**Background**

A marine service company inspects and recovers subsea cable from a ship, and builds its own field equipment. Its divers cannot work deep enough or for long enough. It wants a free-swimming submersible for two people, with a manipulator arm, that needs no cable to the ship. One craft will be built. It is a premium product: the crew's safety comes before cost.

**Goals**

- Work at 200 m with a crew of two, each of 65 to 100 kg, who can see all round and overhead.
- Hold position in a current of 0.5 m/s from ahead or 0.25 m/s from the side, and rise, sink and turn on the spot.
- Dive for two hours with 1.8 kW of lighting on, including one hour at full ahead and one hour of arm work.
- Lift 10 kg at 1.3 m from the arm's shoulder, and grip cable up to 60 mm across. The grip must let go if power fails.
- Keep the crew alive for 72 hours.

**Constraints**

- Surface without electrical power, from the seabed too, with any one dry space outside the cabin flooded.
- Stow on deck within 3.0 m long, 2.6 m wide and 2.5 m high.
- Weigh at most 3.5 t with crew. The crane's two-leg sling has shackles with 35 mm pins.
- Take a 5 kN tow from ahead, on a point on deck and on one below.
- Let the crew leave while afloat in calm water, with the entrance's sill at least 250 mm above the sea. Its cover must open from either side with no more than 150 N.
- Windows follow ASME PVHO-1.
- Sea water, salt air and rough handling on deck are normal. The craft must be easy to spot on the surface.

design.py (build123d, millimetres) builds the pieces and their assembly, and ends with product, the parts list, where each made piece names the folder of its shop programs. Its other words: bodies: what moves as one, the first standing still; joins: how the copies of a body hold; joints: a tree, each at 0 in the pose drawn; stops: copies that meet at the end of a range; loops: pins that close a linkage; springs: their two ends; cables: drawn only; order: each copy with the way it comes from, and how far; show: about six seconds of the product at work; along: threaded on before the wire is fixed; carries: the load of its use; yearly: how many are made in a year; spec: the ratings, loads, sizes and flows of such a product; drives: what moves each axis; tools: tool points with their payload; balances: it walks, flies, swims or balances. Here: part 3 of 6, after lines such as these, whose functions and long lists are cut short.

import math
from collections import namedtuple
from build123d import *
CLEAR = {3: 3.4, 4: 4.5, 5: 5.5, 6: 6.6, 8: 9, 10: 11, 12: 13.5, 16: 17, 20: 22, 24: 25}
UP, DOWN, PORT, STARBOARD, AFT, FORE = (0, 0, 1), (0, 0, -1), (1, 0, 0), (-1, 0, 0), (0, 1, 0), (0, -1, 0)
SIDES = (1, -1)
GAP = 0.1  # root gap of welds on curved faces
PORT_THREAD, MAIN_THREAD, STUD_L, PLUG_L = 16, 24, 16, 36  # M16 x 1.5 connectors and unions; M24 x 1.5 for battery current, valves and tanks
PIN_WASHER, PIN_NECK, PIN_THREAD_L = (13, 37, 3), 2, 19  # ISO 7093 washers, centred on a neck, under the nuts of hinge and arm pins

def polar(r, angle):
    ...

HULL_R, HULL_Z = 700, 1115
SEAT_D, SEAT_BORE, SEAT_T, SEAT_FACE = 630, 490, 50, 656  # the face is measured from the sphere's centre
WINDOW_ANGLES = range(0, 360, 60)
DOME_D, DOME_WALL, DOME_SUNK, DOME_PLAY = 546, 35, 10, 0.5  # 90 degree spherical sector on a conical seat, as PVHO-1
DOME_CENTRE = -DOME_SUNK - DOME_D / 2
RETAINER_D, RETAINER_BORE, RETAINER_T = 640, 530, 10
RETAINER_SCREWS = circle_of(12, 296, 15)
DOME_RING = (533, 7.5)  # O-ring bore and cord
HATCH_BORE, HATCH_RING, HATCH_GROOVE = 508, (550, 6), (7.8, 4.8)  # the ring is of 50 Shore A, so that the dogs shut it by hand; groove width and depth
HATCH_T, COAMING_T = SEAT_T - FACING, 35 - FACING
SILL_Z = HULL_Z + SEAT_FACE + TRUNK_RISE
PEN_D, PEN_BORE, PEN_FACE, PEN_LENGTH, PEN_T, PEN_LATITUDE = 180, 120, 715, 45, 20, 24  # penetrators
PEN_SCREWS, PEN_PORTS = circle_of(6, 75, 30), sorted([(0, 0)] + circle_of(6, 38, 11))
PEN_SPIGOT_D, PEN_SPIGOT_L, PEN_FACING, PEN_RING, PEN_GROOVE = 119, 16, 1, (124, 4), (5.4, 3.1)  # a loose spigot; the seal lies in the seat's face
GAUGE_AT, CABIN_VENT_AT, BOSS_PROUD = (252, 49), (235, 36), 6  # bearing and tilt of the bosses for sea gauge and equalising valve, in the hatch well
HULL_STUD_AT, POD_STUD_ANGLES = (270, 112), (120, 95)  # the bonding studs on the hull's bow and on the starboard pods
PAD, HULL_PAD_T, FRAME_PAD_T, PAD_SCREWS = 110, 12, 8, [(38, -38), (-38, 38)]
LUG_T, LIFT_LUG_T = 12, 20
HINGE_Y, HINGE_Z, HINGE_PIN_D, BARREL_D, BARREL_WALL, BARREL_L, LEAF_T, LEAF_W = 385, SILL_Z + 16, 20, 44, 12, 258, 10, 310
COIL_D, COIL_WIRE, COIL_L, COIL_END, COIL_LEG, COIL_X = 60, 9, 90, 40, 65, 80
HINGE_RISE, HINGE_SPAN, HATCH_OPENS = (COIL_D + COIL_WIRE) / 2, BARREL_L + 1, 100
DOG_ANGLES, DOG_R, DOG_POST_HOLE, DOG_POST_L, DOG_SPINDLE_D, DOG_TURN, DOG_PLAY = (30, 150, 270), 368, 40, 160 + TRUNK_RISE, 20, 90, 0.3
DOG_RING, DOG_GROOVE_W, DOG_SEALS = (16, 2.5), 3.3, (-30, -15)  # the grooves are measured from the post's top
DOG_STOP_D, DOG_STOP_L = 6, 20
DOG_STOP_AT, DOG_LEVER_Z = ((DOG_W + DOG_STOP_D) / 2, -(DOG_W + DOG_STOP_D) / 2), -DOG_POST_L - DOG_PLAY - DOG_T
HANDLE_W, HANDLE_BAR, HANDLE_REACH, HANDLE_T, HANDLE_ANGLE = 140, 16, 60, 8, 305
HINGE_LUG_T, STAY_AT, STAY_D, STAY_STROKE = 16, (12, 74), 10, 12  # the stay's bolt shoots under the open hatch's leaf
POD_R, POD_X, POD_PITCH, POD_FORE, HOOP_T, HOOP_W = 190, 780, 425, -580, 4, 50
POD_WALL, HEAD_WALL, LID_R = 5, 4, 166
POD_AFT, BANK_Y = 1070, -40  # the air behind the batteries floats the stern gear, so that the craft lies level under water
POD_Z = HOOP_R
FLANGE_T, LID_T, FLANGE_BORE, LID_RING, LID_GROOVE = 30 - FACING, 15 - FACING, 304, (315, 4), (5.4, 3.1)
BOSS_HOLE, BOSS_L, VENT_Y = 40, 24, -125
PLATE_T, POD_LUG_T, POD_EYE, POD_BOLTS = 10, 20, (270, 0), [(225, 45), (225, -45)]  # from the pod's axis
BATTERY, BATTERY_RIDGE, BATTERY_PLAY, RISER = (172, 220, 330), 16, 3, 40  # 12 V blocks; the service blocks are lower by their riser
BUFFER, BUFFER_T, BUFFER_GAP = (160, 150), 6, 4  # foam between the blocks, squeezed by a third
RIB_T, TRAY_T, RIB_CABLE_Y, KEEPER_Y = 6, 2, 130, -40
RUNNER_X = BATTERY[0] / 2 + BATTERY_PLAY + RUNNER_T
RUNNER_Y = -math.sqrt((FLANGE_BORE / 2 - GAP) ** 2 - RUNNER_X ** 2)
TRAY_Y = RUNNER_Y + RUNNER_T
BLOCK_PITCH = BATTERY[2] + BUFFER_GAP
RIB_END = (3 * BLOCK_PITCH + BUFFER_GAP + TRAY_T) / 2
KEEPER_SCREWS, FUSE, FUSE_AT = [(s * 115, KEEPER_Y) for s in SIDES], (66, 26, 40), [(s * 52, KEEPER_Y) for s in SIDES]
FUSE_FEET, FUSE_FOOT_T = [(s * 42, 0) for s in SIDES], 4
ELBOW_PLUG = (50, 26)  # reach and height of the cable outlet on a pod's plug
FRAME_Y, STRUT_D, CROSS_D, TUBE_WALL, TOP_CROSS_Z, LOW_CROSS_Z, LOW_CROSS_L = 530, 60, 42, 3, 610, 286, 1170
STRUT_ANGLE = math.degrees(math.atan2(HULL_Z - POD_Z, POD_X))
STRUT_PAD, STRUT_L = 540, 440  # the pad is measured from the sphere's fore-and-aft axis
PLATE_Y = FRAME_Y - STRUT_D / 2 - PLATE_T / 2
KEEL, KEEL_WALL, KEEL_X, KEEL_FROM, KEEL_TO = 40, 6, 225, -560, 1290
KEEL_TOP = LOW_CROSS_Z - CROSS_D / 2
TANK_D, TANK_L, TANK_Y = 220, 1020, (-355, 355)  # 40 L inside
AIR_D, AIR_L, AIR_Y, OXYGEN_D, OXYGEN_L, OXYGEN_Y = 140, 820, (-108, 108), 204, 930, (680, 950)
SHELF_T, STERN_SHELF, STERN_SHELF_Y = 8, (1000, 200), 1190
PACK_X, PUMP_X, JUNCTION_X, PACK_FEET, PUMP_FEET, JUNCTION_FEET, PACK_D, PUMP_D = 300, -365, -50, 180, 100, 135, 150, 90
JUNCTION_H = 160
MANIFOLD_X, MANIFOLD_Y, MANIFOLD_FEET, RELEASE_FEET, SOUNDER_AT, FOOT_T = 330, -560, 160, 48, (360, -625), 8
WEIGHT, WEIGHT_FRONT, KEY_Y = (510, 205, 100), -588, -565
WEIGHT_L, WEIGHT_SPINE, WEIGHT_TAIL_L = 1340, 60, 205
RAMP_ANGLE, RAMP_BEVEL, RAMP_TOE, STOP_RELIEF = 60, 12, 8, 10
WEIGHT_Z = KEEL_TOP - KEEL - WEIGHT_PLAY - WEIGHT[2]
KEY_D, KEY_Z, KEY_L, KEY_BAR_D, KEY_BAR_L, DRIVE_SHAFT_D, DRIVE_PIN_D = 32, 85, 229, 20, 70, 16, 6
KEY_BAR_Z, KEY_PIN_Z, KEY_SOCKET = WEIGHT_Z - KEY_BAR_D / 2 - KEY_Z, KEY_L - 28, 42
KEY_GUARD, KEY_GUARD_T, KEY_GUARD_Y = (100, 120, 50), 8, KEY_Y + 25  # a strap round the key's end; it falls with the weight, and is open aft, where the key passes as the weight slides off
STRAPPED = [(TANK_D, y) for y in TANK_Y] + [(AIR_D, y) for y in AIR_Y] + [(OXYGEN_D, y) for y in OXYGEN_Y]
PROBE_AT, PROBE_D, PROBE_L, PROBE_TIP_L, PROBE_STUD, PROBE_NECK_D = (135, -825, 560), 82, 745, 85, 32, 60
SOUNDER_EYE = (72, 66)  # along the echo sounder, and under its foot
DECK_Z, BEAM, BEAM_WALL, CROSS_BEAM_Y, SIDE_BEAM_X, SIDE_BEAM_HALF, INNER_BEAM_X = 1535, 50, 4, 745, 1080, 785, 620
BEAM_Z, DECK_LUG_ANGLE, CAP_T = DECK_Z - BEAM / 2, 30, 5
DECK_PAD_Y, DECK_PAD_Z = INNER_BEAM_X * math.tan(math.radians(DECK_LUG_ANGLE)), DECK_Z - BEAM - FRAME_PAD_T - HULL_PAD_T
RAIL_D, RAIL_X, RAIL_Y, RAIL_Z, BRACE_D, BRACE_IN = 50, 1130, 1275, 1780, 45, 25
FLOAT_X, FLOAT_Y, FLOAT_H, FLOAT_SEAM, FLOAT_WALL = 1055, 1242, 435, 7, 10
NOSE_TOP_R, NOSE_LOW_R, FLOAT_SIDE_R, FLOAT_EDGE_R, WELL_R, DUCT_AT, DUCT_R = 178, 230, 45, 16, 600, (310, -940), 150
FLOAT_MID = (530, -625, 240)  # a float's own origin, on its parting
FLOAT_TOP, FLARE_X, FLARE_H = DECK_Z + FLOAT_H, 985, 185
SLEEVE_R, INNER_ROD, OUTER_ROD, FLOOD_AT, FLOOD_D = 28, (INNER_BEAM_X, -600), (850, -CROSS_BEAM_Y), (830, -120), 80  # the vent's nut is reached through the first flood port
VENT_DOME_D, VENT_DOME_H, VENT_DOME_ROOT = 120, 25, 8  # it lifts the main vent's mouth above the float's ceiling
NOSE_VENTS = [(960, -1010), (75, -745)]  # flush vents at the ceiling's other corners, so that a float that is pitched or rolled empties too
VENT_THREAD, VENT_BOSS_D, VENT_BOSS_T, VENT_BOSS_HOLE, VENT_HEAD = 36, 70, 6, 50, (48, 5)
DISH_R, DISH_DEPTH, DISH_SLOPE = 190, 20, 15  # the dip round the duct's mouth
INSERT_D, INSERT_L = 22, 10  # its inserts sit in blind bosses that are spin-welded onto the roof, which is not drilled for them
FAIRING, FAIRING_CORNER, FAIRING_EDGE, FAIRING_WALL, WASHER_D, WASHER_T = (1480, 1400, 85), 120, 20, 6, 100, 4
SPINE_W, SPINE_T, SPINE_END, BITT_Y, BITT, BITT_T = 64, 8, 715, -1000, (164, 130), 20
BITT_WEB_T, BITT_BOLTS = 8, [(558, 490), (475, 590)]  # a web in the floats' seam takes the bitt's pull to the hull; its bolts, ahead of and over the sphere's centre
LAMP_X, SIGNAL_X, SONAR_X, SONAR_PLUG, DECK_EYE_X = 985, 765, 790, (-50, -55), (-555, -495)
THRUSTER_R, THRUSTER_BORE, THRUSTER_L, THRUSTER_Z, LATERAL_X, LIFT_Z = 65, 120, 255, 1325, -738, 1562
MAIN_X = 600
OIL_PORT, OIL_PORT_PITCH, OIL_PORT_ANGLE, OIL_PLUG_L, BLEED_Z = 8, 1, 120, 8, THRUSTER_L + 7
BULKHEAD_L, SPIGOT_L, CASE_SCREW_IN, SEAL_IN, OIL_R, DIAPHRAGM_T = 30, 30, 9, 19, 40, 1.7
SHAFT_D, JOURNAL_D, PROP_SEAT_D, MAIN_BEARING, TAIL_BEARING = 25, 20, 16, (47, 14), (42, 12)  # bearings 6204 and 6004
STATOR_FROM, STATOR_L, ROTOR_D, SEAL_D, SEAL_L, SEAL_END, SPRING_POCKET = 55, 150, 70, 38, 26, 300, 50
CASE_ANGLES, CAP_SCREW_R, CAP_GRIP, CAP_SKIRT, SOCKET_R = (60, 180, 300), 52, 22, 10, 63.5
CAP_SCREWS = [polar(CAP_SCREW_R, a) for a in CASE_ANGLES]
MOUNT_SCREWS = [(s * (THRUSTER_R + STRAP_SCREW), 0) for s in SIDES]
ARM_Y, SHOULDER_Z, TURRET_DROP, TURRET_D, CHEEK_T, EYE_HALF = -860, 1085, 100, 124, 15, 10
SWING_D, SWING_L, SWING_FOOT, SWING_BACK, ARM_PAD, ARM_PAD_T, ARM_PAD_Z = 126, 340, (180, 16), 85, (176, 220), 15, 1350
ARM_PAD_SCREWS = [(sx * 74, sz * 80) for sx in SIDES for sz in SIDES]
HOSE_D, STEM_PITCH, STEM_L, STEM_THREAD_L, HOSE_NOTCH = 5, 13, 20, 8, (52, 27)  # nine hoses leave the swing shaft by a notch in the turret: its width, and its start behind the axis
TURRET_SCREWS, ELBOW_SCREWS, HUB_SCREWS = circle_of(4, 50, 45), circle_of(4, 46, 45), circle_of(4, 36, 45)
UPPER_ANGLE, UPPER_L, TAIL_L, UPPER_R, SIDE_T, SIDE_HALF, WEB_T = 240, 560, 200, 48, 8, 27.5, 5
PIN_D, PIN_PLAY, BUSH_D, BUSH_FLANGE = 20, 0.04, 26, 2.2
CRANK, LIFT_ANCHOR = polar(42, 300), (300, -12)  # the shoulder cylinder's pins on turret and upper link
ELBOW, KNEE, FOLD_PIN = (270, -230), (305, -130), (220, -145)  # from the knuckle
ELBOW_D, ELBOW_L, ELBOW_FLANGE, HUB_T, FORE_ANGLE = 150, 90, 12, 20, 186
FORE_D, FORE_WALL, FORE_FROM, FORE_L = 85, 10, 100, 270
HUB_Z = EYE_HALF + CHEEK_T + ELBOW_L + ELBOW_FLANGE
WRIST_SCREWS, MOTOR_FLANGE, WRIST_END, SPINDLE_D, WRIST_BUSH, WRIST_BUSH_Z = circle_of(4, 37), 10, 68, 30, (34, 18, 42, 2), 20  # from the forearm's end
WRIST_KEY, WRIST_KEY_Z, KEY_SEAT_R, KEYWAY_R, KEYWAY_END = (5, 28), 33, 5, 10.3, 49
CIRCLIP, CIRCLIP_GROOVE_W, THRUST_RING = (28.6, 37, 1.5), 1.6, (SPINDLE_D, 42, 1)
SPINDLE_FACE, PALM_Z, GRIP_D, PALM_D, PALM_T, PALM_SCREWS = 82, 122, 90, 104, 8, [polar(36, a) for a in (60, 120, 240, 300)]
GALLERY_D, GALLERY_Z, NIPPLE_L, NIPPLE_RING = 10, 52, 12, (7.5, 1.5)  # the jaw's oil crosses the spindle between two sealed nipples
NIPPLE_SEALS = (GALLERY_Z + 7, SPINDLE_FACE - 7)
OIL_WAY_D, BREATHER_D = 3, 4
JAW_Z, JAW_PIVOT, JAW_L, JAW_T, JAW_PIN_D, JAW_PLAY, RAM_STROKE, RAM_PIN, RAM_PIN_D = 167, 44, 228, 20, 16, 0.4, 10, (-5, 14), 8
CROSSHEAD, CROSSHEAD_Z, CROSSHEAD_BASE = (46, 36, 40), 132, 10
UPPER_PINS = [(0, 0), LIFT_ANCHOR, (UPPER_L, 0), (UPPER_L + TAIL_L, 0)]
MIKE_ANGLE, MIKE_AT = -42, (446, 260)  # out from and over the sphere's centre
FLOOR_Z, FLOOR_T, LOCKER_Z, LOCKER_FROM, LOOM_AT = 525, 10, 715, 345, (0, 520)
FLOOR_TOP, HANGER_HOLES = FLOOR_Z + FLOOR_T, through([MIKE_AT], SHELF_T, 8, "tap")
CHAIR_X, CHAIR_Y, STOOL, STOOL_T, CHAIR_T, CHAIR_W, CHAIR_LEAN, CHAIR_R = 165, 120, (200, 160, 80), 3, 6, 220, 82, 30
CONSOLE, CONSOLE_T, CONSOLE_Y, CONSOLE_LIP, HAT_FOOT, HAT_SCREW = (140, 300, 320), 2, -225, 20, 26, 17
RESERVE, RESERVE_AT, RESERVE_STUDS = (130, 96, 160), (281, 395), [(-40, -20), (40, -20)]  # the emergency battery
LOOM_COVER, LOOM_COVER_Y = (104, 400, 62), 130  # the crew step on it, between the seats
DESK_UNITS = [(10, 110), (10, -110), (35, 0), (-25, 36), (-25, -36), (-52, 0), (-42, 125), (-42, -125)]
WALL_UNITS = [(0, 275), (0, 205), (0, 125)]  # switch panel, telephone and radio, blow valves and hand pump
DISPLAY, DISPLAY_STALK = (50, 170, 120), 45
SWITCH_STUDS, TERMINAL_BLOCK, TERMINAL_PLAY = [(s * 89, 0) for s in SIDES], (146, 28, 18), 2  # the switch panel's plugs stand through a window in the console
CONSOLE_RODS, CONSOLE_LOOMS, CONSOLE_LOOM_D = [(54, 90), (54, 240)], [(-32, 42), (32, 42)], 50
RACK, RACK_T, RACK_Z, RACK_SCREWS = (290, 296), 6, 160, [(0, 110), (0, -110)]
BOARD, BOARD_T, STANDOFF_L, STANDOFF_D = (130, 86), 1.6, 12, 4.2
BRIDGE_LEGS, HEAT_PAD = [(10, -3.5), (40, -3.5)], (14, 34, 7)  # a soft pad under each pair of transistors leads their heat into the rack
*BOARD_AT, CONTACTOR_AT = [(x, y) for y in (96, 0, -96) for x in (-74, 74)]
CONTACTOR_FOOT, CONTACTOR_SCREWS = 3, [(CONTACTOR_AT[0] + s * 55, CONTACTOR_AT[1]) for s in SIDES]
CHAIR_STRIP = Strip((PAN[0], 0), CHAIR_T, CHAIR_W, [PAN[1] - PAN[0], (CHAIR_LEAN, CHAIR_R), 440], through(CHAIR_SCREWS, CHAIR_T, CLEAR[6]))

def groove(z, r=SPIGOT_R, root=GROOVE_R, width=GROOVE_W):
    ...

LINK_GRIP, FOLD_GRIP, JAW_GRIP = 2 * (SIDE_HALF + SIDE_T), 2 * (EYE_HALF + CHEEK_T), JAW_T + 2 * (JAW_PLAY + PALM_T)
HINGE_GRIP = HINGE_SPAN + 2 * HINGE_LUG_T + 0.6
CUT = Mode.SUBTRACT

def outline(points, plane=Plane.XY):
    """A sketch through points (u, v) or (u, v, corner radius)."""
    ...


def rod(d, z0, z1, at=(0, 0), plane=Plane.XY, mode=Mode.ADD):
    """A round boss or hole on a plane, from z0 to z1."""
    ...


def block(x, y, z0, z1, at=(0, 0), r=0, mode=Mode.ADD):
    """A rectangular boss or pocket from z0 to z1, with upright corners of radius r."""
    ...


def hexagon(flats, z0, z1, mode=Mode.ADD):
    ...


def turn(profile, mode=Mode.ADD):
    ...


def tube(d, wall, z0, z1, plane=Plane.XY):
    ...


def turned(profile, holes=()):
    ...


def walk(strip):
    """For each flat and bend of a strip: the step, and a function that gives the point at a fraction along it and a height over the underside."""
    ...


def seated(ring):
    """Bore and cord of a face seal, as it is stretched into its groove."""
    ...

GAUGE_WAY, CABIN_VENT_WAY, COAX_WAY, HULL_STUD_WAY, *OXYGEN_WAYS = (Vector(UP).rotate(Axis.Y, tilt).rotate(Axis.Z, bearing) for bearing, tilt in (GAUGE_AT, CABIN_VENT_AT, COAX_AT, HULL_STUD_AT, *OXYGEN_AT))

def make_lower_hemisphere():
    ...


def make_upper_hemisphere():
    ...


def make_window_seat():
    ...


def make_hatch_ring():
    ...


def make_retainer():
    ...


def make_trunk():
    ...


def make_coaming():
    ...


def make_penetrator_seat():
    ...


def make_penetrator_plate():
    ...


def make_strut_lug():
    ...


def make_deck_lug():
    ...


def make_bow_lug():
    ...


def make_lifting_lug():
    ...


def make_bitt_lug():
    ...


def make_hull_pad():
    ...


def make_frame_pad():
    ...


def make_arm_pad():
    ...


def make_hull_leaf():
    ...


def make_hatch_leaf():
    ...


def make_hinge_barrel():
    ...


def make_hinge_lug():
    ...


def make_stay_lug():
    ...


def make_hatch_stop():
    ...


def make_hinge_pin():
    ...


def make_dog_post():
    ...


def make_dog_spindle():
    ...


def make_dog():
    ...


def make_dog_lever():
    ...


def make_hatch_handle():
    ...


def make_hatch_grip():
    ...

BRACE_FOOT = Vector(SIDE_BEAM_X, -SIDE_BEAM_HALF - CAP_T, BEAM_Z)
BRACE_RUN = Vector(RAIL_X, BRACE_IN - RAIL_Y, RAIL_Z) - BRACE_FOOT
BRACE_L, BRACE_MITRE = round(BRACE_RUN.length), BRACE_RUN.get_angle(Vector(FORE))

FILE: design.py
# ---- Standard parts
def make_cap_screw(d, length):
    head = {3: 5.5, 5: 8.5, 6: 10, 8: 13, 10: 16, 12: 18, 20: 30}[d]
    with BuildPart() as p:
        turn([(0, -length), (d / 2, -length), (d / 2, 0), (head / 2, 0), (head / 2, d), (0, d)])
        hexagon(round(0.8 * d), 0.45 * d, d, CUT)
    return p.part


def make_sunk_screw(length):
    with BuildPart() as p:
        turn([(0, -length), (2.5, -length), (2.5, -3.1), (5.6, 0), (0, 0)])
        hexagon(3, -2, 0, CUT)
    return p.part


def make_insert():
    return turned([(0, 0), (INSERT_D / 2, 0), (INSERT_D / 2, 3), (8, 4), (8, INSERT_L), (2.5, INSERT_L), (2.5, 2), (0, 2)])


def make_vent_boss():
    r0, r1 = VENT_THREAD / 2, VENT_BOSS_HOLE / 2 - GAP
    return turned([(r0, -FLOAT_WALL), (r1, -FLOAT_WALL), (r1, 0), (VENT_BOSS_D / 2, 0), (VENT_BOSS_D / 2 - 3, VENT_BOSS_T), (r0, VENT_BOSS_T)])


def make_circlip():
    bore, d, t = CIRCLIP
    with BuildPart() as p:
        tube(d, (d - bore) / 2, -t, 0)
        block(d / 2, 3, -t, 0, (-d / 2, 0), mode=CUT)
    return p.part


def make_deck_eye():
    with BuildPart() as p:
        extrude(outline([(-20, 0), (20, 0), (20, 50, 19), (-20, 50, 19)], Plane.XZ), 5, both=True)
        rod(20, -5, 5, (0, 30), Plane.XZ, CUT)
    return p.part


def make_nut(d, height):
    with BuildPart() as p:
        hexagon({6: 10, 10: 16, 12: 18, 16: 24, 24: 36}[d], 0, height)
        rod(d, 0, height, mode=CUT)
    return p.part


def make_pin(d, z0, z1):
    with BuildPart() as p:
        turn([(0, z0), (d / 2 - 0.5, z0), (d / 2, z0 + 0.5), (d / 2, z1 - 0.5), (d / 2 - 0.5, z1), (0, z1)])
    return p.part


def dowel(d, length):
    """A dowel pin, placed by its middle."""
    return Pos(0, 0, -length / 2) * make_pin(d, 0, length)


def make_ring(bore, d, height):
    with BuildPart() as p:
        tube(d, (d - bore) / 2, 0, height)
    return p.part


def make_race(bearing, outer):
    between = JOURNAL_D + 0.32 * (bearing[0] - JOURNAL_D)
    return make_ring(between + 0.5, *bearing) if outer else make_ring(JOURNAL_D, between, bearing[1])


def make_o_ring(bore, cord):
    with BuildPart() as p:
        Torus((bore + cord) / 2, cord / 2)
    return p.part


# ---- Bought units; each stands on z = 0, its stud or thread below
def make_dome():
    r = DOME_D / math.sqrt(2)
    with BuildPart() as p:
        with BuildSketch(Plane.XZ):
            with Locations((0, DOME_CENTRE)):
                Circle(r)
                Circle(r - DOME_WALL, mode=CUT)
                Polygon((0, 0.1), (r + 1, r + 1.1), (0, r + 1.1), align=None, mode=Mode.INTERSECT)
        revolve(axis=Axis.Z)
    return p.part


def make_hatch_spring():
    with BuildPart() as p:
        tube(COIL_D + COIL_WIRE - 0.4, COIL_WIRE - 0.4, -COIL_L / 2, COIL_L / 2, Plane.YZ)
        rod(COIL_WIRE, COIL_D / 2, COIL_LEG, (-COIL_END, 0), Plane.XZ)
        rod(COIL_WIRE, 0, COIL_LEG, (COIL_END, -COIL_D / 2), Plane.XZ)
    return p.part


def make_stay_plunger():
    with BuildPart() as p:
        rod(PORT_THREAD, -STUD_L, 26)
        hexagon(19, 0, 8)
        rod(STAY_D + 0.1, -STUD_L, 26, mode=CUT)
        rod(STAY_D + 3, 2, 8 + STAY_STROKE, mode=CUT)
    return p.part


def make_stay_bolt():
    with BuildPart() as p:
        turn([(0, -STUD_L), (STAY_D / 2, -STUD_L), (STAY_D / 2, 26 + STAY_STROKE), (10, 26 + STAY_STROKE), (10, 48), (15.5, 52), (15.5, 60, 4), (0, 60)])
        rod(STAY_D + 2.9, 2 + STAY_STROKE, 8 + STAY_STROKE)
    return p.part


def make_connector(d):
    r = d / 2
    with BuildPart() as p:
        turn([(0, -STUD_L), (r, -STUD_L), (r, 8), (r + 2, 8), (r + 2, 26), (r, PLUG_L), (0, PLUG_L)])
        hexagon(1.25 * d, 0, 8)
    return p.part


def make_penetrator(d, grip=PEN_T + PEN_SPIGOT_L):
    """One body through plate or boss: the sea's plug outside, the cabin's socket on its stem."""
    r, inner = d / 2, -grip
    with BuildPart() as p:
        add(make_connector(d))
        turn([(0, inner - PLUG_L), (r - 1.5, inner - PLUG_L), (r - 1.5, inner), (r, inner), (r, -STUD_L), (0, -STUD_L)])
    return p.part


def make_elbow_connector():
    r, (reach, height) = MAIN_THREAD / 2, ELBOW_PLUG
    with BuildPart() as p:
        turn([(0, -STUD_L), (r, -STUD_L), (r, 8), (r + 2, 8), (r + 2, height + 15, 4), (0, height + 15)])
        hexagon(30, 0, 8)
        rod(20, 0, reach, (0, height), Plane.YZ)
    return p.part


STOP_VALVE_L = 70


def make_stop_valve():
    with BuildPart() as p:
        rod(PORT_THREAD, -STUD_L, STOP_VALVE_L)
        hexagon(21, 0, 56)
        rod(8, 0, 16, (0, 45), Plane.YZ)
        block(4, 9, 33, 66, (17, 0))
    return p.part


def make_cabin_valve():
    """Its stem has a wheel on deck and a knob in the cabin."""
    r = MAIN_THREAD / 2
    with BuildPart() as p:
        turn([(0, -56), (10, -56, 3), (10, -36), (5, -36), (5, -BOSS_L), (r, -BOSS_L), (r, 8), (22, 8), (22, 40, 6), (5, 40), (5, 50), (30, 50, 4), (30, 60, 4), (0, 60)])
        hexagon(36, 0, 8)
    return p.part


def make_sea_gauge():
    r = MAIN_THREAD / 2
    with BuildPart() as p:
        turn([(0, -STUD_L), (r, -STUD_L), (r, 50), (50, 50, 6), (50, 86), (45, 86), (45, 83), (0, 83)])
        hexagon(32, 0, 10)
        rod(8, 0, 24, (0, 28), Plane.YZ)
        block(5, 36, 23, 33, (25, 0))
    return p.part


OXYGEN_STEM_L = 50


def make_oxygen_valve():
    """Its stem takes the bottle's pipe outside; stop valve, flow meter and outlet stand in the cabin."""
    r = MAIN_THREAD / 2
    with BuildPart() as p:
        turn([(0, -OXYGEN_STEM_L), (8, -OXYGEN_STEM_L), (8, -BOSS_L), (r, -BOSS_L), (r, 10), (18, 10), (18, 55, 3), (5, 55), (5, 62), (20, 62, 3), (20, 74, 3), (0, 74)])
        hexagon(36, 0, 10)
        rod(18, -30, 70, (0, 40), Plane.YZ)
    return p.part


def make_nose_vent():
    """Its coil hangs in the float, and its ports lie at the ceiling."""
    (d, h), r, neck = VENT_HEAD, VENT_THREAD / 2, -VENT_BOSS_T - FLOAT_WALL
    return turned([(0, neck - 60), (16, neck - 60, 3), (16, neck - 8), (10, neck - 8), (10, neck), (r, neck), (r, 0), (d / 2, 0), (d / 2, h, 2), (6, h), (6, 1), (0, 1)])


def make_bonding_stud():
    return turned([(0, 0), (7, 0), (7, 8, 3), (0, 8)])


def make_fill_valve():
    with BuildPart() as p:
        rod(OIL_PORT, -OIL_PLUG_L, 14)
        hexagon(10, 1, 6)
    return p.part


def make_bleed_plug():
    with BuildPart() as p:
        rod(OIL_PORT, -OIL_PLUG_L, 0)
        hexagon(4, -4, 0, CUT)
    return p.part


def make_hose_stem():
    with BuildPart() as p:
        rod(6, -STEM_THREAD_L, STEM_L)
        hexagon(8, 0, 6)
        rod(7.5, 8, STEM_L)
    return p.part


def make_drain_plug():
    with BuildPart() as p:
        rod(MAIN_THREAD, -14, 0)
        rod(29, 0, 4)
        hexagon(22, 4, 13)
    return p.part


def make_valve():
    with BuildPart() as p:
        turn([(0, -BOSS_L), (MAIN_THREAD / 2, -BOSS_L), (MAIN_THREAD / 2, 8), (26, 8, 4), (26, 48, 8), (9, 48), (9, 62), (0, 62)])
        hexagon(36, 0, 8)
        rod(20, -42, 42, (0, 28), Plane.YZ)
    return p.part


def make_battery(height):
    w, _, length = BATTERY
    with BuildPart() as p:
        block(length, w, 0, height - BATTERY_RIDGE, r=6)
        block(length, 50, height - BATTERY_RIDGE, height, r=6)
        for s in SIDES:
            rod(18, height - BATTERY_RIDGE, height - 4, (s * 110, 45))
    return p.part


def make_fuse():
    with BuildPart() as p:
        block(2 * FUSE_FEET[0][0] + 14, FUSE[1], 0, FUSE_FOOT_T, r=3)
        block(*FUSE[:2], FUSE_FOOT_T, FUSE[2], r=3)
        for place in FUSE_FEET:
            rod(CLEAR[5], 0, FUSE_FOOT_T, place, mode=CUT)
    return p.part


def make_emergency_battery():
    with BuildPart() as p:
        block(*RESERVE[:2], 0, RESERVE[2], r=8)
        for place in RESERVE_STUDS:
            rod(6, -SHELF_T - 8, 0, place)
    return p.part


def make_bottle(d, length):
    with BuildPart() as p:
        turn([(0, -length / 2), (d / 2, -length / 2, d / 3), (d / 2, length / 2, d / 2 - 24), (20, length / 2), (20, length / 2 + 20), (14, length / 2 + 20), (14, length / 2 + 60), (0, length / 2 + 60)])
        rod(36, 10, 45, (0, length / 2 + 42), Plane.YZ)
    return p.part


def studded(profile, d, length):
    """A round unit on a stud."""
    with BuildPart() as p:
        turn([(0, -length), (d / 2, -length), (d / 2, 0), *profile])
    return p.part


def feet(half, width):
    block(2 * half + 24, width, 0, FOOT_T, r=8)
    for s in SIDES:
        rod(CLEAR[8], 0, FOOT_T, (s * half, 0), mode=CUT)


def make_pump(half, d):
    with BuildPart() as p:
        feet(half, 0.8 * d)
        block(2 * half - 40, d / 2, FOOT_T, d / 2)
        rod(d, 16 - half, half / 3, (0, d / 2 + 12), Plane.YZ)
        rod(0.8 * d, half / 3, half - 16, (0, d / 2 + 12), Plane.YZ)
        block(half, 44, d / 2, d + 26, r=6)
    return p.part


def make_junction_box():
    with BuildPart() as p:
        feet(JUNCTION_FEET, 150)
        block(2 * JUNCTION_FEET - 36, 150, FOOT_T, JUNCTION_H - 10, r=14)
        block(2 * JUNCTION_FEET - 28, 158, JUNCTION_H - 10, JUNCTION_H, r=16)
        rod(40, -85, 0, (0, JUNCTION_H / 2), Plane.XZ)  # the isolator's handle
        block(10, 12, JUNCTION_H / 2 - 30, JUNCTION_H / 2 + 30, (0, 90), 3)
    return p.part


def make_valve_pack():
    with BuildPart() as p:
        feet(MANIFOLD_FEET, 70)
        block(2 * MANIFOLD_FEET - 30, 70, FOOT_T, 56, r=6)
        for k in range(-3, 4):
            rod(32, 56, 88, (40 * k, 0))
    return p.part


def make_release_case():
    with BuildPart() as p:
        feet(RELEASE_FEET, 70)
        rod(68, FOOT_T, 80)
        rod(DRIVE_SHAFT_D + 0.04, 0, 20, mode=CUT)
        rod(40.1, 19.95, 60.05, mode=CUT)
    return p.part


def make_release_shaft():
    drop = LOW_CROSS_Z + CROSS_D / 2 + SHELF_T - KEY_Z - KEY_PIN_Z
    with BuildPart() as p:
        rod(DRIVE_SHAFT_D - 0.04, -drop - 10, 20)
        rod(40, 20, 60)
        rod(DRIVE_PIN_D, -10, 10, (0, -drop), Plane.YZ, CUT)
    return p.part


def make_echo_sounder():
    with BuildPart() as p:
        rod(10, -22, 0)
        rod(24, 0, 50)
        rod(48, -90, 90, (0, SOUNDER_EYE[1]), Plane.YZ)
        rod(26, -32, 0, SOUNDER_EYE, Plane.XZ)
    return p.part


def make_probe():
    r = PROBE_D / 2
    with BuildPart() as p:
        turn([(0, -PROBE_STUD), (8, -PROBE_STUD), (8, 0), (PROBE_NECK_D / 2, 0), (PROBE_NECK_D / 2, 38), (r, 48, 4), (r, PROBE_L, 3), (0, PROBE_L)])
        rod(PROBE_D + 6, PROBE_L - 45, PROBE_L - 30)
        block(30, 44, 555, 645, (r + 8, 0), 5)
        block(24, 44, 585, 645, (-r - 5, 0), 5)
    return p.part


def make_lamp():
    with BuildPart() as p:
        rod(10, -BEAM - 14, 0)
        block(124, 46, 0, 10, r=6)
        for s in SIDES:
            block(12, 44, 10, 52, (s * 55, 0), 3)
    return p.part


def make_lamp_glass():
    with BuildPart() as p:
        rod(38, -49, 49, (0, 31), Plane.YZ)
    return p.part


def make_sonar_base():
    with BuildPart() as p:
        turn([(0, 0), (97, 0), (97, FOOT_T), (74, FOOT_T), (70, 32, 4), (0, 32)])
        rod(22, -PLUG_L, 0, SONAR_PLUG)
        for place in MOUNT_SCREWS:
            rod(CLEAR[8], 0, FOOT_T, place, mode=CUT)
    return p.part


def make_diaphragm():
    with BuildPart() as p:
        turn([(0, 7), (32, 7), (36, -DIAPHRAGM_T), (THRUSTER_R - 0.5, -DIAPHRAGM_T), (THRUSTER_R - 0.5, 0.3), (38, 0.3), (34, 10), (0, 10)])
        for place in CAP_SCREWS:
            rod(CLEAR[5], -3, 3, place, mode=CUT)
    return p.part


def make_stator():
    r0, r1 = ROTOR_D / 2 + 0.8, THRUSTER_BORE / 2
    return turned([(r0 + 3, -14), (r1 - 6, -14, 5), (r1 - 6, 0), (r1 - 0.03, 0), (r1 - 0.03, STATOR_L), (r0, STATOR_L), (r0, 0), (r0 + 3, 0)])


def make_rotor():
    r0 = SHAFT_D / 2 - 0.025
    return turned([(r0, -18), (22, -18), (22, 0), (ROTOR_D / 2, 0), (ROTOR_D / 2, STATOR_L), (r0, STATOR_L)])


def vane_room(length):
    """The room in a rotary actuator's case, whose output face is z = 0."""
    rod(50.1, 0, 20, mode=CUT)
    rod(80.1, 19.95, length - 19.95, mode=CUT)


def make_vane_shaft(length, flange_d, screws, ports=()):
    with BuildPart() as p:
        turn([(0, -ELBOW_FLANGE), (flange_d / 2, -ELBOW_FLANGE), (flange_d / 2, -0.5), (25, -0.5), (25, 20), (40, 20), (40, length - 20), (0, length - 20)])
        for place in screws:
            rod(10, -ELBOW_FLANGE, 0, place, mode=CUT)
        for place in ports:
            rod(6, -ELBOW_FLANGE, STEM_THREAD_L + 2 - ELBOW_FLANGE, place, mode=CUT)
    return p.part


SWING_Z = SHOULDER_Z + TURRET_DROP + ELBOW_FLANGE
SWING_H = SWING_L - ELBOW_FLANGE


def make_swing_case():
    w, t = SWING_FOOT
    with BuildPart() as p:
        turn([(0, 0), (SWING_D / 2, 0, 4), (SWING_D / 2, SWING_H, 30), (0, SWING_H)])
        foot = [(-60, -68, 25), (60, -68, 25), (w / 2, 30, 90), (w / 2, SWING_H, 70), (-w / 2, SWING_H, 70), (-w / 2, 30, 90)]
        extrude(outline(foot, Plane.XZ.offset(-SWING_BACK)), t)
        block(90, SWING_BACK - t, 20, SWING_H - 50, (0, (SWING_BACK - t) / 2))
        block(24, 16, 20, SWING_H - 36, (0, 4 - SWING_D / 2), 4)  # the oil gallery's rib, with its plug and, on top, its bleed cap
        rod(16, 0, SWING_D / 2 + 9, (0, 60), Plane.XZ)
        hexagon(32, SWING_H, SWING_H + 6)
        for x, z in ARM_PAD_SCREWS:
            rod(CLEAR[12], -SWING_BACK, t - SWING_BACK, (x, z + ARM_PAD_Z - SWING_Z), Plane.XZ, CUT)
        vane_room(SWING_H)
    return p.part


def make_elbow_case():
    with BuildPart() as p:
        turn([(0, 0), (ELBOW_D / 2, 0, 6), (ELBOW_D / 2, ELBOW_L), (0, ELBOW_L)])
        vane_room(ELBOW_L)
        for place in ELBOW_SCREWS:
            rod(10, ELBOW_L - 18, ELBOW_L, place, mode=CUT)
    return p.part


# A cylinder lies along z from its rear eye; its piston is 20 long and starts 45 from that eye
Ram = namedtuple("Ram", "bore rod stroke shut")
LIFT_RAM, FOLD_RAM = Ram(40, 20, 62, 272), Ram(25, 14, 118, 290)


def make_barrel(ram):
    end = 90 + ram.stroke
    with BuildPart() as p:
        turn([(0, 12), (10, 12), (10, 26), (ram.bore / 2 + 5, 30), (ram.bore / 2 + 5, end, 3), (0, end)])
        rod(36, 0.3 - SIDE_HALF, SIDE_HALF - 0.3, plane=Plane.YZ)
        rod(PIN_D + 0.04, -SIDE_HALF, SIDE_HALF, plane=Plane.YZ, mode=CUT)
        rod(ram.bore, 45, 65 + ram.stroke, mode=CUT)
        rod(ram.rod + 0.1, 50, end, mode=CUT)
    return p.part


def make_piston_rod(ram):
    """Its eye is the origin."""
    with BuildPart() as p:
        rod(ram.bore - 0.1, 45 - ram.shut, 65 - ram.shut)
        rod(ram.rod, 50 - ram.shut, -34)
        rod(13, -34, -12)
        rod(36, 0.3 - EYE_HALF, EYE_HALF - 0.3, plane=Plane.YZ)
        rod(PIN_D + 0.06, -EYE_HALF, EYE_HALF, plane=Plane.YZ, mode=CUT)
    return p.part


def make_wrist_motor():
    with BuildPart() as p:
        rod(FORE_D - 2 * FORE_WALL - 2, -110, 0)
        rod(FORE_D, 0, MOTOR_FLANGE)
        rod(DRIVE_SHAFT_D + 0.04, -30, MOTOR_FLANGE, mode=CUT)
        rod(40.1, -70.05, -29.95, mode=CUT)
        rod(OIL_WAY_D, -110, -70, mode=CUT)
        for place in WRIST_SCREWS:
            rod(CLEAR[5], 0, MOTOR_FLANGE, place, mode=CUT)
    return p.part


def nipple(z0, z1, seal):
    """A spigot with a seal groove, for the spindle's gallery."""
    r = GALLERY_D / 2 - 0.03
    turn([(0, z0), (r - 0.5, z0), (r, z0 + 0.5), *groove(seal - 1, r, 3.8, 2), (r, z1 - 0.5), (r - 0.5, z1), (0, z1)])
    rod(OIL_WAY_D, z0, z1, mode=CUT)


def make_wrist_key():
    with BuildPart() as p:
        with BuildSketch(Plane.YZ.offset(KEY_SEAT_R)), Locations((0, WRIST_KEY_Z)):
            SlotOverall(WRIST_KEY[1], WRIST_KEY[0], rotation=90)
        extrude(amount=WRIST_KEY[0])
    return p.part


def make_wrist_shaft():
    with BuildPart() as p:
        rod(40, -70, -30)
        rod(DRIVE_SHAFT_D - 0.04, -30, GALLERY_Z - 2)
        nipple(GALLERY_Z - 2, GALLERY_Z + NIPPLE_L, NIPPLE_SEALS[0])
        rod(OIL_WAY_D, -70, GALLERY_Z, mode=CUT)
        add(make_wrist_key(), mode=CUT)
    return p.part


def make_wrist_bush():
    d, length, flange_d, flange_t = WRIST_BUSH
    return turned([(SPINDLE_D / 2, -flange_t), (flange_d / 2, -flange_t), (flange_d / 2, 0), (d / 2, 0), (d / 2, length), (SPINDLE_D / 2, length)])


def make_jaw_cylinder():
    """The oil goes round to the rod's side. The spring's room is open to the sea, so that depth puts no force on the piston"""
    low, high, out = SPINDLE_FACE + 3, SPINDLE_FACE + 20 + RAM_STROKE, 26
    with BuildPart() as p:
        rod(GRIP_D, SPINDLE_FACE, PALM_Z)
        nipple(SPINDLE_FACE - NIPPLE_L, SPINDLE_FACE, NIPPLE_SEALS[1])
        rod(40, SPINDLE_FACE + 8, high, mode=CUT)
        rod(16.1, SPINDLE_FACE + 10, PALM_Z, mode=CUT)
        rod(OIL_WAY_D, SPINDLE_FACE, low + 1, mode=CUT)
        rod(OIL_WAY_D, low - 1, high + 1, (out, 0), mode=CUT)
        for start, z in ((-2, low), (15, high)):
            rod(OIL_WAY_D + 0.5, start, out + 2, (0, z), Plane.YZ, CUT)
        rod(BREATHER_D, -GRIP_D / 2, -12, (0, SPINDLE_FACE + 7), Plane.YZ, CUT)
        for place in PALM_SCREWS:
            rod(CLEAR[6], SPINDLE_FACE, PALM_Z, place, mode=CUT)
    return p.part


def make_jaw_piston():
    with BuildPart() as p:
        rod(39.9, SPINDLE_FACE + 8, SPINDLE_FACE + 20)
        rod(16, SPINDLE_FACE + 20, CROSSHEAD_Z)
        rod(10, CROSSHEAD_Z, CROSSHEAD_Z + CROSSHEAD_BASE)
    return p.part


def panel_face(x, y, h, knobs, knob_d, knob_h, rows=(0,)):
    block(x, y, 0, h, r=6)
    for at in ((x * (k + 0.5) / knobs - x / 2, row) for k in range(knobs) for row in rows):
        rod(knob_d, h, h + knob_h, at)


def make_panel_unit(*face):
    with BuildPart() as p:
        rod(PORT_THREAD, -12, 0)
        panel_face(*face)
    return p.part


def make_switch_panel():
    with BuildPart() as p:
        panel_face(200, 50, 30, 8, 6, 16, (-14, 14))
        block(*TERMINAL_BLOCK[:2], -TERMINAL_BLOCK[2], 0, r=2)
        for place in SWITCH_STUDS:
            rod(6, -12, 0, place)
    return p.part


def make_sonar_display():
    x, y, h = DISPLAY
    with BuildPart() as p:
        rod(PORT_THREAD, -12, 0)
        rod(24, 0, DISPLAY_STALK)
        block(x, y, DISPLAY_STALK, DISPLAY_STALK + h, r=8)
        block(4, y - 30, DISPLAY_STALK + 15, DISPLAY_STALK + h - 12, (x / 2, 0), mode=CUT)
    return p.part


def make_contactor():
    with BuildPart() as p:
        block(126, 70, 0, CONTACTOR_FOOT, r=4)
        block(56, 66, CONTACTOR_FOOT, 62, (-18, 0), 4)
        block(34, 66, CONTACTOR_FOOT, 40, (29, 0), 2)
        for x, _ in CONTACTOR_SCREWS:
            rod(CLEAR[5], 0, CONTACTOR_FOOT, (x - CONTACTOR_AT[0], 0), mode=CUT)
    return p.part


def make_heat_pad():
    with BuildPart() as p:
        block(*HEAT_PAD[:2], -HEAT_PAD[2] / 2, HEAT_PAD[2] / 2)
    return p.part


def make_life_jacket():
    with BuildPart() as p:
        block(170, 150, 0, 60, r=25)
    return p.part


def make_grommet():
    r = CONSOLE_LOOM_D / 2
    return turned([(r - 3, -CONSOLE_T - 2), (r + 2, -CONSOLE_T - 2), (r + 2, -CONSOLE_T), (r, -CONSOLE_T), (r, 0), (r + 3, 0), (r + 3, 2), (r - 3, 2)])


# ---- Where the pieces stand
def frame(origin, z, x):
    return Location(Plane(origin, x_dir=x, z_dir=z))


def on_edge(origin, x, t, y=UP):
    """The place of a plate whose outline is drawn along x and y, centred in its thickness."""
    return frame(origin, Vector(x).cross(Vector(y)), x) * Pos(0, 0, -t / 2)


def in_hole(hole):
    """The place of what is screwed into a radial hole."""
    return frame(hole.at, -Vector(hole.along), UP)


def spot(place, *point):
    return (place * Pos(*point)).position if point else place.position


def way(place, direction=UP):
    return spot(place, *direction) - place.position


def at_each(places, points, z=0):
    return [place * Pos(x, y, z) for place in places for x, y in points]


def lifted(places, *heights):
    return [place * Pos(0, 0, z) for place in places for z in heights]


def both_ends(*places):
    """The places at the bow, then their twins at the stern."""
    return [*places, *(Rot(0, 0, 180) * place for place in places)]


FLIP, CENTRE = Rot(180, 0, 0), Vector(0, 0, HULL_Z)
CORNERS = [(sx, sy) for sy in (-1, 1) for sx in SIDES]
WINDOWS = [frame(CENTRE + Vector(polar(SEAT_FACE, a)), (*polar(1, a), 0), UP) for a in WINDOW_ANGLES] + [Pos(0, 0, SILL_Z + HATCH_T)]
HATCH = WINDOWS[-1]
PENETRATORS = [frame(CENTRE + Vector(0, *polar(PEN_FACE, a)), (0, *polar(1, a)), PORT) for a in (-PEN_LATITUDE, PEN_LATITUDE)]
DRAIN = Pos(0, 0, HULL_Z - HULL_R - 10) * FLIP
CABIN_VENT, COAX_PORT = (frame(CENTRE + v * (HULL_R + BOSS_PROUD), v, v.cross(Vector(UP))) for v in (CABIN_VENT_WAY, COAX_WAY))
GAUGE = frame(CENTRE + GAUGE_WAY * (HULL_R + BOSS_PROUD - BOSS_L), -GAUGE_WAY, GAUGE_WAY.cross(Vector(UP)))
OXYGEN_PORTS = [frame(CENTRE + v * (HULL_R + BOSS_PROUD - BOSS_L), -v, v.cross(Vector(UP)).cross(v)) for v in OXYGEN_WAYS]
HINGE = frame((0, HINGE_Y, HINGE_Z), PORT, AFT)
STAY = HINGE * Pos(*STAY_AT, HINGE_SPAN / 2 + HINGE_LUG_T)
DOGS = [HATCH * Pos(*polar(DOG_R, a)) * Rot(0, 0, a + 180) for a in DOG_ANGLES]


def inboard(side, angle):
    return Vector(-side * polar(1, angle)[0], 0, polar(1, angle)[1])


STRUTS = [frame((0, sy * FRAME_Y, HULL_Z), -inboard(sx, STRUT_ANGLE), (0, sy, 0)) * Pos(0, 0, STRUT_PAD) * Rot(0, 0, 90 * (sx * sy > 0)) for sx, sy in CORNERS]
PADS = STRUTS + [Pos(sx * INNER_BEAM_X, sy * DECK_PAD_Y, DECK_PAD_Z) * Rot(0, 0, 90 * (sx * sy < 0)) for sx, sy in CORNERS]
POD_LIST = [(side, level) for level in (0, 1) for side in SIDES]
PODS = [frame((side * POD_X, 0, POD_Z + level * POD_PITCH), AFT, STARBOARD) for side, level in POD_LIST]
LUG_WAYS = [inboard(side, STRUT_ANGLE * (1 - level)) for side, level in POD_LIST]
VENT_WAYS = [inboard(side, 84 if level else STRUT_ANGLE) for side, level in POD_LIST]
POD_VENTS = [frame(spot(pod, 0, 0, VENT_Y) + v * (POD_R + BOSS_L / 2), v, AFT) * Rot(0, 0, 90) for pod, v in zip(PODS, VENT_WAYS)]
POD_SOCKETS = [frame(spot(pod, 0, 0, POD_AFT + LID_T + LID_R + 10), AFT, inboard(side, -30 if level else 50)) for pod, (side, level) in zip(PODS, POD_LIST)]
GUARD = PODS[0] * Pos(0, 0, POD_FORE)
BONDING_STUDS = [frame(CENTRE + HULL_STUD_WAY * (HULL_R + GAP), HULL_STUD_WAY, PORT),
                 *(frame(spot(pod, 0, 0, POD_FORE + 20) + inboard(-1, a) * POD_R, inboard(-1, a), AFT) for pod, a in zip(PODS[1::2], POD_STUD_ANGLES))]
HOOP_SEAMS = [pod * Rot(0, 0, 90) for pod in PODS]
POD_FACES = [frame(pod.position + Vector(0, sy * (PLATE_Y + PLATE_T / 2), 0), (0, sy, 0), v) for pod, v in zip(PODS, LUG_WAYS) for sy in (-1, 1)]
BANKS = lifted(PODS, BANK_Y)
RUNNERS = [bank * Pos(s * RUNNER_X, RUNNER_Y, -RIB_END) * Rot(0, 0, 90 * (s > 0)) for bank in BANKS for s in SIDES]
MAIN_FUSES, SERVICE_FUSES = at_each(BANKS, FUSE_AT[:1], RIB_END + RIB_T), at_each(BANKS[2:], FUSE_AT[1:], RIB_END + RIB_T)
TRAYS = [bank * frame((0, TRAY_Y, 0), AFT, UP) for bank in BANKS]
BERTHS = at_each(TRAYS, [(k * BLOCK_PITCH - TRAY_T / 2, 0) for k in (-1, 0, 1)], TRAY_T)
AUX_CELLS = (6, 9)  # the forward block of each upper pod
CELLS = [berth * Pos(0, 0, RISER * (k in AUX_CELLS)) for k, berth in enumerate(BERTHS)]
BUFFERS = [bank * Pos(0, TRAY_Y + RISER + 5 + BUFFER[1] / 2, k * BLOCK_PITCH - RIB_END + (BUFFER_GAP - BUFFER_T) / 2) for bank in BANKS for k in range(4)]
TANKS = [frame((0, y, KEEL_TOP + TANK_D / 2), PORT, UP) for y in TANK_Y]
TANK_ENDS = [tank * turnover * Pos(0, 0, TANK_L / 2) for tank in TANKS for turnover in (Pos(), FLIP)]
TANK_PORTS = lifted(TANK_ENDS, TANK_D / 2 + 8)
AIR_BOTTLES = [frame((0, y, KEEL_TOP + AIR_D / 2), PORT, UP) for y in AIR_Y]
OXYGEN_BOTTLES = [frame((0, y, KEEL_TOP + OXYGEN_D / 2), side, UP) for y, side in zip(OXYGEN_Y, (STARBOARD, PORT))]
STRAPS = [frame((s * KEEL_X, y, KEEL_TOP), UP, AFT) for d, y in STRAPPED for s in SIDES]
KEELS = [Pos(s * KEEL_X, 0, KEEL_TOP - KEEL / 2) for s in SIDES]
BOW_SHELF_AT, STERN_SHELF_AT = Pos(0, 0, LOW_CROSS_Z + CROSS_D / 2), Pos(0, STERN_SHELF_Y, KEEL_TOP)
RELEASE, VALVE_PACK = BOW_SHELF_AT * Pos(0, KEY_Y, SHELF_T), BOW_SHELF_AT * Pos(MANIFOLD_X, MANIFOLD_Y, SHELF_T)
POWER_PACK, TRIM_PUMP, JUNCTION = (STERN_SHELF_AT * Pos(x, 0, SHELF_T) for x in (PACK_X, PUMP_X, JUNCTION_X))
KEY_GUIDE_Z, LEDGE_Y = KEEL_TOP - KEEL + 3, WEIGHT_FRONT + WEIGHT_L - RAMP_BEVEL
KEY_GUARD_AT = Pos(0, KEY_GUARD_Y, WEIGHT_Z) * FLIP
KEY_BUSHES = [BOW_SHELF_AT * Pos(0, KEY_Y), Pos(0, KEY_Y, KEY_GUIDE_Z + PLATE_T) * FLIP]
WEIGHT_STOPS = [on_edge((s * (KEEL_X + (KEEL + PLATE_T) / 2), y, WEIGHT_Z + WEIGHT[2]), AFT, PLATE_T) for y in (WEIGHT_FRONT, LEDGE_Y - WEIGHT_TAIL_L / 2) for s in SIDES]
PROBE, SOUNDER = frame(PROBE_AT, PORT, UP), BOW_SHELF_AT * Pos(*SOUNDER_AT) * FLIP

FLOATS = both_ends(*(Pos(s * FLOAT_MID[0], FLOAT_MID[1], DECK_Z + FLOAT_MID[2]) for s in SIDES))
FLOAT_VENTS = both_ends(*(Pos(s * FLOOD_AT[0], FLOOD_AT[1], FLOAT_TOP + VENT_DOME_H) for s in SIDES))
VENT_BOSSES = both_ends(*(Pos(s * x, y, FLOAT_TOP) for s in SIDES for x, y in NOSE_VENTS))
GRILLES, BITT_WEB = both_ends(Pos(*DUCT_AT, FLOAT_TOP - DISH_DEPTH + INSERT_L)), on_edge(CENTRE, FORE, BITT_WEB_T)
BRACE_LEAN = math.degrees(math.atan2(BRACE_RUN.X, BRACE_RUN.Z))
BRACES = both_ends(*(Pos(s * BRACE_FOOT.X, BRACE_FOOT.Y, BRACE_FOOT.Z) * Rot(0, s * BRACE_LEAN, 0) * Rot(-BRACE_MITRE, 0, 0) * frame((0, 0, 0), FORE, UP) for s in SIDES))

LONG_RODS = [Pos(sx * INNER_ROD[0], sy * INNER_ROD[1], FLOAT_TOP + FAIRING[2]) for sx, sy in CORNERS]
SHORT_RODS = [Pos(sx * OUTER_ROD[0], sy * OUTER_ROD[1], FLOAT_TOP) for sx, sy in CORNERS] + [Pos(0, CROSS_BEAM_Y, FLOAT_TOP + SPINE_T - WASHER_T)]
LONG_ROD_L, SHORT_ROD_L, ROD_OUT = 605, 525, 22
ROD_FEET = [Pos(p.position.X, p.position.Y, DECK_Z - BEAM) * FLIP for p in LONG_RODS + SHORT_RODS]
RAIL_SLEEVES = both_ends(frame((0, -RAIL_Y - RAIL_D / 2, RAIL_Z), FORE, PORT))
LAMPS = both_ends(*(frame((s * LAMP_X, -CROSS_BEAM_Y - BEAM / 2, BEAM_Z), FORE, PORT) for s in SIDES), frame((SIDE_BEAM_X + BEAM / 2, 0, BEAM_Z), PORT, AFT))
SIGNALS = both_ends(*(frame((s * SIGNAL_X, -CROSS_BEAM_Y - BEAM / 2, BEAM_Z), FORE, PORT) for s in SIDES))
THRUSTER_NAMES = ["port main", "starboard main", "lateral", "bow vertical", "stern vertical"]
THRUSTERS = [*(frame((s * MAIN_X, CROSS_BEAM_Y - THRUSTER_L / 2, THRUSTER_Z), AFT, UP) for s in SIDES), frame((LATERAL_X + THRUSTER_L / 2, -CROSS_BEAM_Y, THRUSTER_Z), STARBOARD, UP),
             *both_ends(frame((*DUCT_AT, LIFT_Z), UP, AFT))]
MOUNTS = [t * frame((THRUSTER_R, 0, THRUSTER_L / 2), STARBOARD, AFT) for t in THRUSTERS]
CAPS = lifted(THRUSTERS, -BULKHEAD_L - DIAPHRAGM_T)
THRUSTER_SOCKETS = [t * frame((SOCKET_R, 0, -BULKHEAD_L / 2), PORT, UP) for t in THRUSTERS]
SONAR = frame((SONAR_X, -CROSS_BEAM_Y, THRUSTER_Z + THRUSTER_R), DOWN, PORT)

SWING, ARM = Pos(0, ARM_Y, SWING_Z), frame((0, ARM_Y, SHOULDER_Z), FORE, PORT)
ARM_PAD_AT = frame((0, ARM_Y + SWING_BACK + ARM_PAD_T, ARM_PAD_Z), FORE, PORT)
TURRET = Pos(0, ARM_Y, SHOULDER_Z + TURRET_DROP) * FLIP
UPPER = ARM * Rot(0, 0, UPPER_ANGLE)
MIDDLE = ARM * Pos(*polar(UPPER_L, UPPER_ANGLE))
FOREARM = MIDDLE * Pos(*ELBOW) * Rot(0, 0, FORE_ANGLE)
WRIST = FOREARM * frame((FORE_FROM + FORE_L, 0, HUB_Z - FORE_D / 2 - 4), PORT, AFT)
GRIP = WRIST * frame((0, 0, JAW_Z), AFT, UP)
JAWS = [GRIP, GRIP * FLIP]
LIFT_ENDS, FOLD_ENDS = (spot(UPPER, *LIFT_ANCHOR), spot(ARM, *CRANK)), (spot(UPPER, *UPPER_PINS[-1]), spot(MIDDLE, *FOLD_PIN))
LIFT_BARREL, LIFT_ROD, FOLD_BARREL, FOLD_ROD = (frame(end, ends[1] - ends[0], FORE) for ends in (LIFT_ENDS, FOLD_ENDS) for end in ends)
LINK_PINS = [place * FLIP for place in at_each([UPPER], UPPER_PINS, LINK_GRIP / 2)]
FOLD_PIN_AT = MIDDLE * Pos(*FOLD_PIN, FOLD_GRIP / 2) * FLIP
PIN_ENDS = lifted(LINK_PINS, LINK_GRIP + 0.2) + lifted([FOLD_PIN_AT], FOLD_GRIP + 0.2)
JAW_PINS = [GRIP * Pos(0, s * JAW_PIVOT, JAW_GRIP / 2) * FLIP for s in SIDES]

HANGER = on_edge(CENTRE, (*polar(1, MIKE_ANGLE), 0), SHELF_T)
MIKE = HANGER * Pos(*MIKE_AT, SHELF_T)
STOOLS = [frame((s * CHAIR_X, CHAIR_Y, FLOOR_TOP), UP, AFT) for s in SIDES]
CHAIRS = lifted(STOOLS, STOOL[2])
BACK_FOOT = list(walk(CHAIR_STRIP))[-1][1](0.05, CHAIR_T)
RESERVE_ON, LOOM_COVER_AT = Pos(*RESERVE_AT, LOCKER_Z + SHELF_T), Pos(0, LOOM_COVER_Y, FLOOR_TOP)
DESK = frame((0, CONSOLE_Y, FLOOR_TOP), UP, AFT)
DESK_TOP = at_each([DESK], DESK_UNITS, CONSOLE[2])
DESK_WALL = [DESK * frame((CONSOLE[0] / 2, *at), PORT, AFT) for at in WALL_UNITS]
DESK_GROMMETS = [DESK * frame((CONSOLE[0] / 2, *at), PORT, FORE) for at in CONSOLE_LOOMS]
DESK_RODS = [DESK * frame((u, 0, z), (0, s, 0), UP) for s in SIDES for u, z in CONSOLE_RODS]
RACK_AT = DESK * frame((CONSOLE_T - CONSOLE[0] / 2, 0, RACK_Z), PORT, AFT)
BOARDS = at_each([RACK_AT], BOARD_AT, STANDOFF_L)
LOW_OUT, TOP_OUT = (at_each([place], PEN_PORTS, PEN_T) for place in PENETRATORS)
LOW_IN, TOP_IN = ([port * FLIP for port in at_each([place], PEN_PORTS, -PEN_SPIGOT_L)] for place in PENETRATORS)
MAIN_GLANDS = [ports[PEN_PORTS.index((0, 0))] for ports in (LOW_OUT, TOP_OUT)]
PIPE_PORTS = (2, 4, 6)  # of the lower plate: release oil, blow air, air supply
GLANDS = [port for port in TOP_OUT + [port for k, port in enumerate(LOW_OUT) if k not in PIPE_PORTS] if port not in MAIN_GLANDS]
STOP_VALVES = [LOW_IN[k] * Rot(0, 0, -math.degrees(math.atan2(*PEN_PORTS[k][::-1]))) for k in PIPE_PORTS]  # handles outward
RELEASE_PORT, BLOW_PORT, AIR_PORT = (LOW_OUT[k] for k in PIPE_PORTS)
UNIONS, TANK_UNIONS, PLUGS = [RELEASE_PORT, AIR_PORT], TANK_PORTS[1::2], [DRAIN] + TANK_PORTS[::2]


def placed(piece, places):
    return [place * piece for place in places]


if __name__ == "__main__":
    assembly = Compound(children=[
        Pos(CENTRE) * make_lower_hemisphere(),  # Lower hemisphere-1
        Pos(CENTRE) * Rot(0, 180, 0) * make_upper_hemisphere(),  # Upper hemisphere-1
        *placed(make_window_seat(), WINDOWS[:-1]),  # Window seat
        HATCH * make_hatch_ring(),  # Hatch ring-1
        *placed(make_dome(), WINDOWS),  # Dome
        *placed(make_o_ring(*DOME_RING), lifted(WINDOWS, -3.1)),  # Dome O-ring
        *placed(make_retainer(), WINDOWS),  # Retainer
        *placed(make_cap_screw(8, 25), at_each(WINDOWS, RETAINER_SCREWS, RETAINER_T)),  # Retainer screw
        Pos(0, 0, SILL_Z - COAMING_T) * make_trunk(),  # Trunk-1
        Pos(0, 0, SILL_Z) * make_coaming(),  # Coaming-1
        Pos(0, 0, SILL_Z - HATCH_GROOVE[1] / 2) * make_o_ring(*seated(HATCH_RING)),  # Hatch O-ring-1
        *placed(make_penetrator_seat(), PENETRATORS),  # Penetrator seat
        *placed(make_penetrator_plate(), PENETRATORS),  # Penetrator plate
        *placed(make_o_ring(*seated(PEN_RING)), lifted(PENETRATORS, -PEN_GROOVE[1] / 2)),  # Penetrator O-ring
        *placed(make_cap_screw(8, 30), at_each(PENETRATORS, PEN_SCREWS, PEN_T)),  # Penetrator screw
        *placed(make_penetrator(PORT_THREAD), GLANDS),  # Cable penetrator
        *placed(make_penetrator(MAIN_THREAD), MAIN_GLANDS),  # Power penetrator
        *placed(make_stop_valve(), STOP_VALVES),  # Hull stop valve
        BLOW_PORT * make_connector(PORT_THREAD),  # Check valve-1
        CABIN_VENT * make_cabin_valve(),  # Equalising valve-1
        GAUGE * make_sea_gauge(),  # Sea gauge-1
        COAX_PORT * make_penetrator(MAIN_THREAD, BOSS_L),  # Signal penetrator-1
        *placed(make_oxygen_valve(), OXYGEN_PORTS),  # Oxygen valve
        *placed(make_bonding_stud(), BONDING_STUDS),  # Bonding stud
        *placed(make_connector(PORT_THREAD), THRUSTER_SOCKETS),  # Connector
        *placed(make_elbow_connector(), POD_SOCKETS),  # Power connector
        *placed(make_strut_lug(), [on_edge(CENTRE, (0, sy, 0), LUG_T, -inboard(sx, STRUT_ANGLE)) for sx, sy in CORNERS]),  # Strut lug
        *placed(make_deck_lug(), [on_edge(CENTRE, (sx * INNER_BEAM_X, sy * DECK_PAD_Y, 0), LUG_T) for sx, sy in CORNERS]),  # Deck lug
        *placed(make_lifting_lug(), [on_edge(CENTRE, (s, 0, 0), LIFT_LUG_T) for s in SIDES]),  # Lifting lug
        on_edge(CENTRE, FORE, LIFT_LUG_T) * make_bow_lug(),  # Bow lug-1
        BITT_WEB * Pos(0, 0, -LIFT_LUG_T) * make_bitt_lug(),  # Bitt lug-1
        ARM_PAD_AT * make_arm_pad(),  # Arm pad-1
        *placed(make_hull_pad(), PADS),  # Hull pad
        *placed(make_frame_pad(), lifted(PADS, HULL_PAD_T)),  # Frame pad
        *placed(make_cap_screw(12, 20), at_each(PADS, PAD_SCREWS, HULL_PAD_T + FRAME_PAD_T)),  # Pad screw

        Pos(0, 0, HINGE_Z - HINGE_RISE - LEAF_T) * make_hull_leaf(),  # Hull leaf-1
        Pos(0, 0, HINGE_Z + COIL_WIRE / 2) * make_hatch_leaf(),  # Hatch leaf-1
        HINGE * make_hinge_barrel(),  # Hinge barrel-1
        HINGE * make_hinge_pin(),  # Hinge pin-1
        *placed(make_ring(*PIN_WASHER), lifted([HINGE, HINGE * FLIP], HINGE_GRIP / 2)),  # Hinge washer
        *placed(make_nut(12, 14.4), lifted([HINGE, HINGE * FLIP], HINGE_GRIP / 2 + PIN_WASHER[2])),  # Hinge nut
        HINGE * Pos(0, 0, -HINGE_SPAN / 2 - HINGE_LUG_T) * make_hinge_lug(),  # Hinge lug-1
        HINGE * Pos(0, 0, HINGE_SPAN / 2) * make_stay_lug(),  # Stay lug-1
        STAY * make_stay_plunger(),  # Stay plunger-1
        STAY * make_stay_bolt(),  # Stay bolt-1
        on_edge(HINGE.position, AFT, LUG_T) * make_hatch_stop(),  # Hatch stop-1
        *placed(make_hatch_spring(), [Pos(s * COIL_X, HINGE_Y, HINGE_Z) for s in SIDES]),  # Hatch spring
        HATCH * Rot(0, 0, HANDLE_ANGLE) * Pos(0, 0, -2 * HANDLE_T) * make_hatch_handle(),  # Hatch handle-1
        HATCH * Rot(0, 0, HANDLE_ANGLE) * Pos(0, 0, -HATCH_T) * make_hatch_grip(),  # Hatch grip-1
        *placed(make_dog_post(), DOGS),  # Dog post
        *placed(dowel(DOG_STOP_D, DOG_STOP_L), at_each(DOGS, [DOG_STOP_AT])),  # Dog stop
        *placed(make_dog_spindle(), DOGS),  # Dog spindle
        *placed(make_o_ring(*DOG_RING), lifted(DOGS, *DOG_SEALS)),  # Dog O-ring
        *placed(make_dog(), DOGS),  # Dog
        *placed(make_dog_lever(), lifted(DOGS, DOG_LEVER_Z)),  # Dog lever
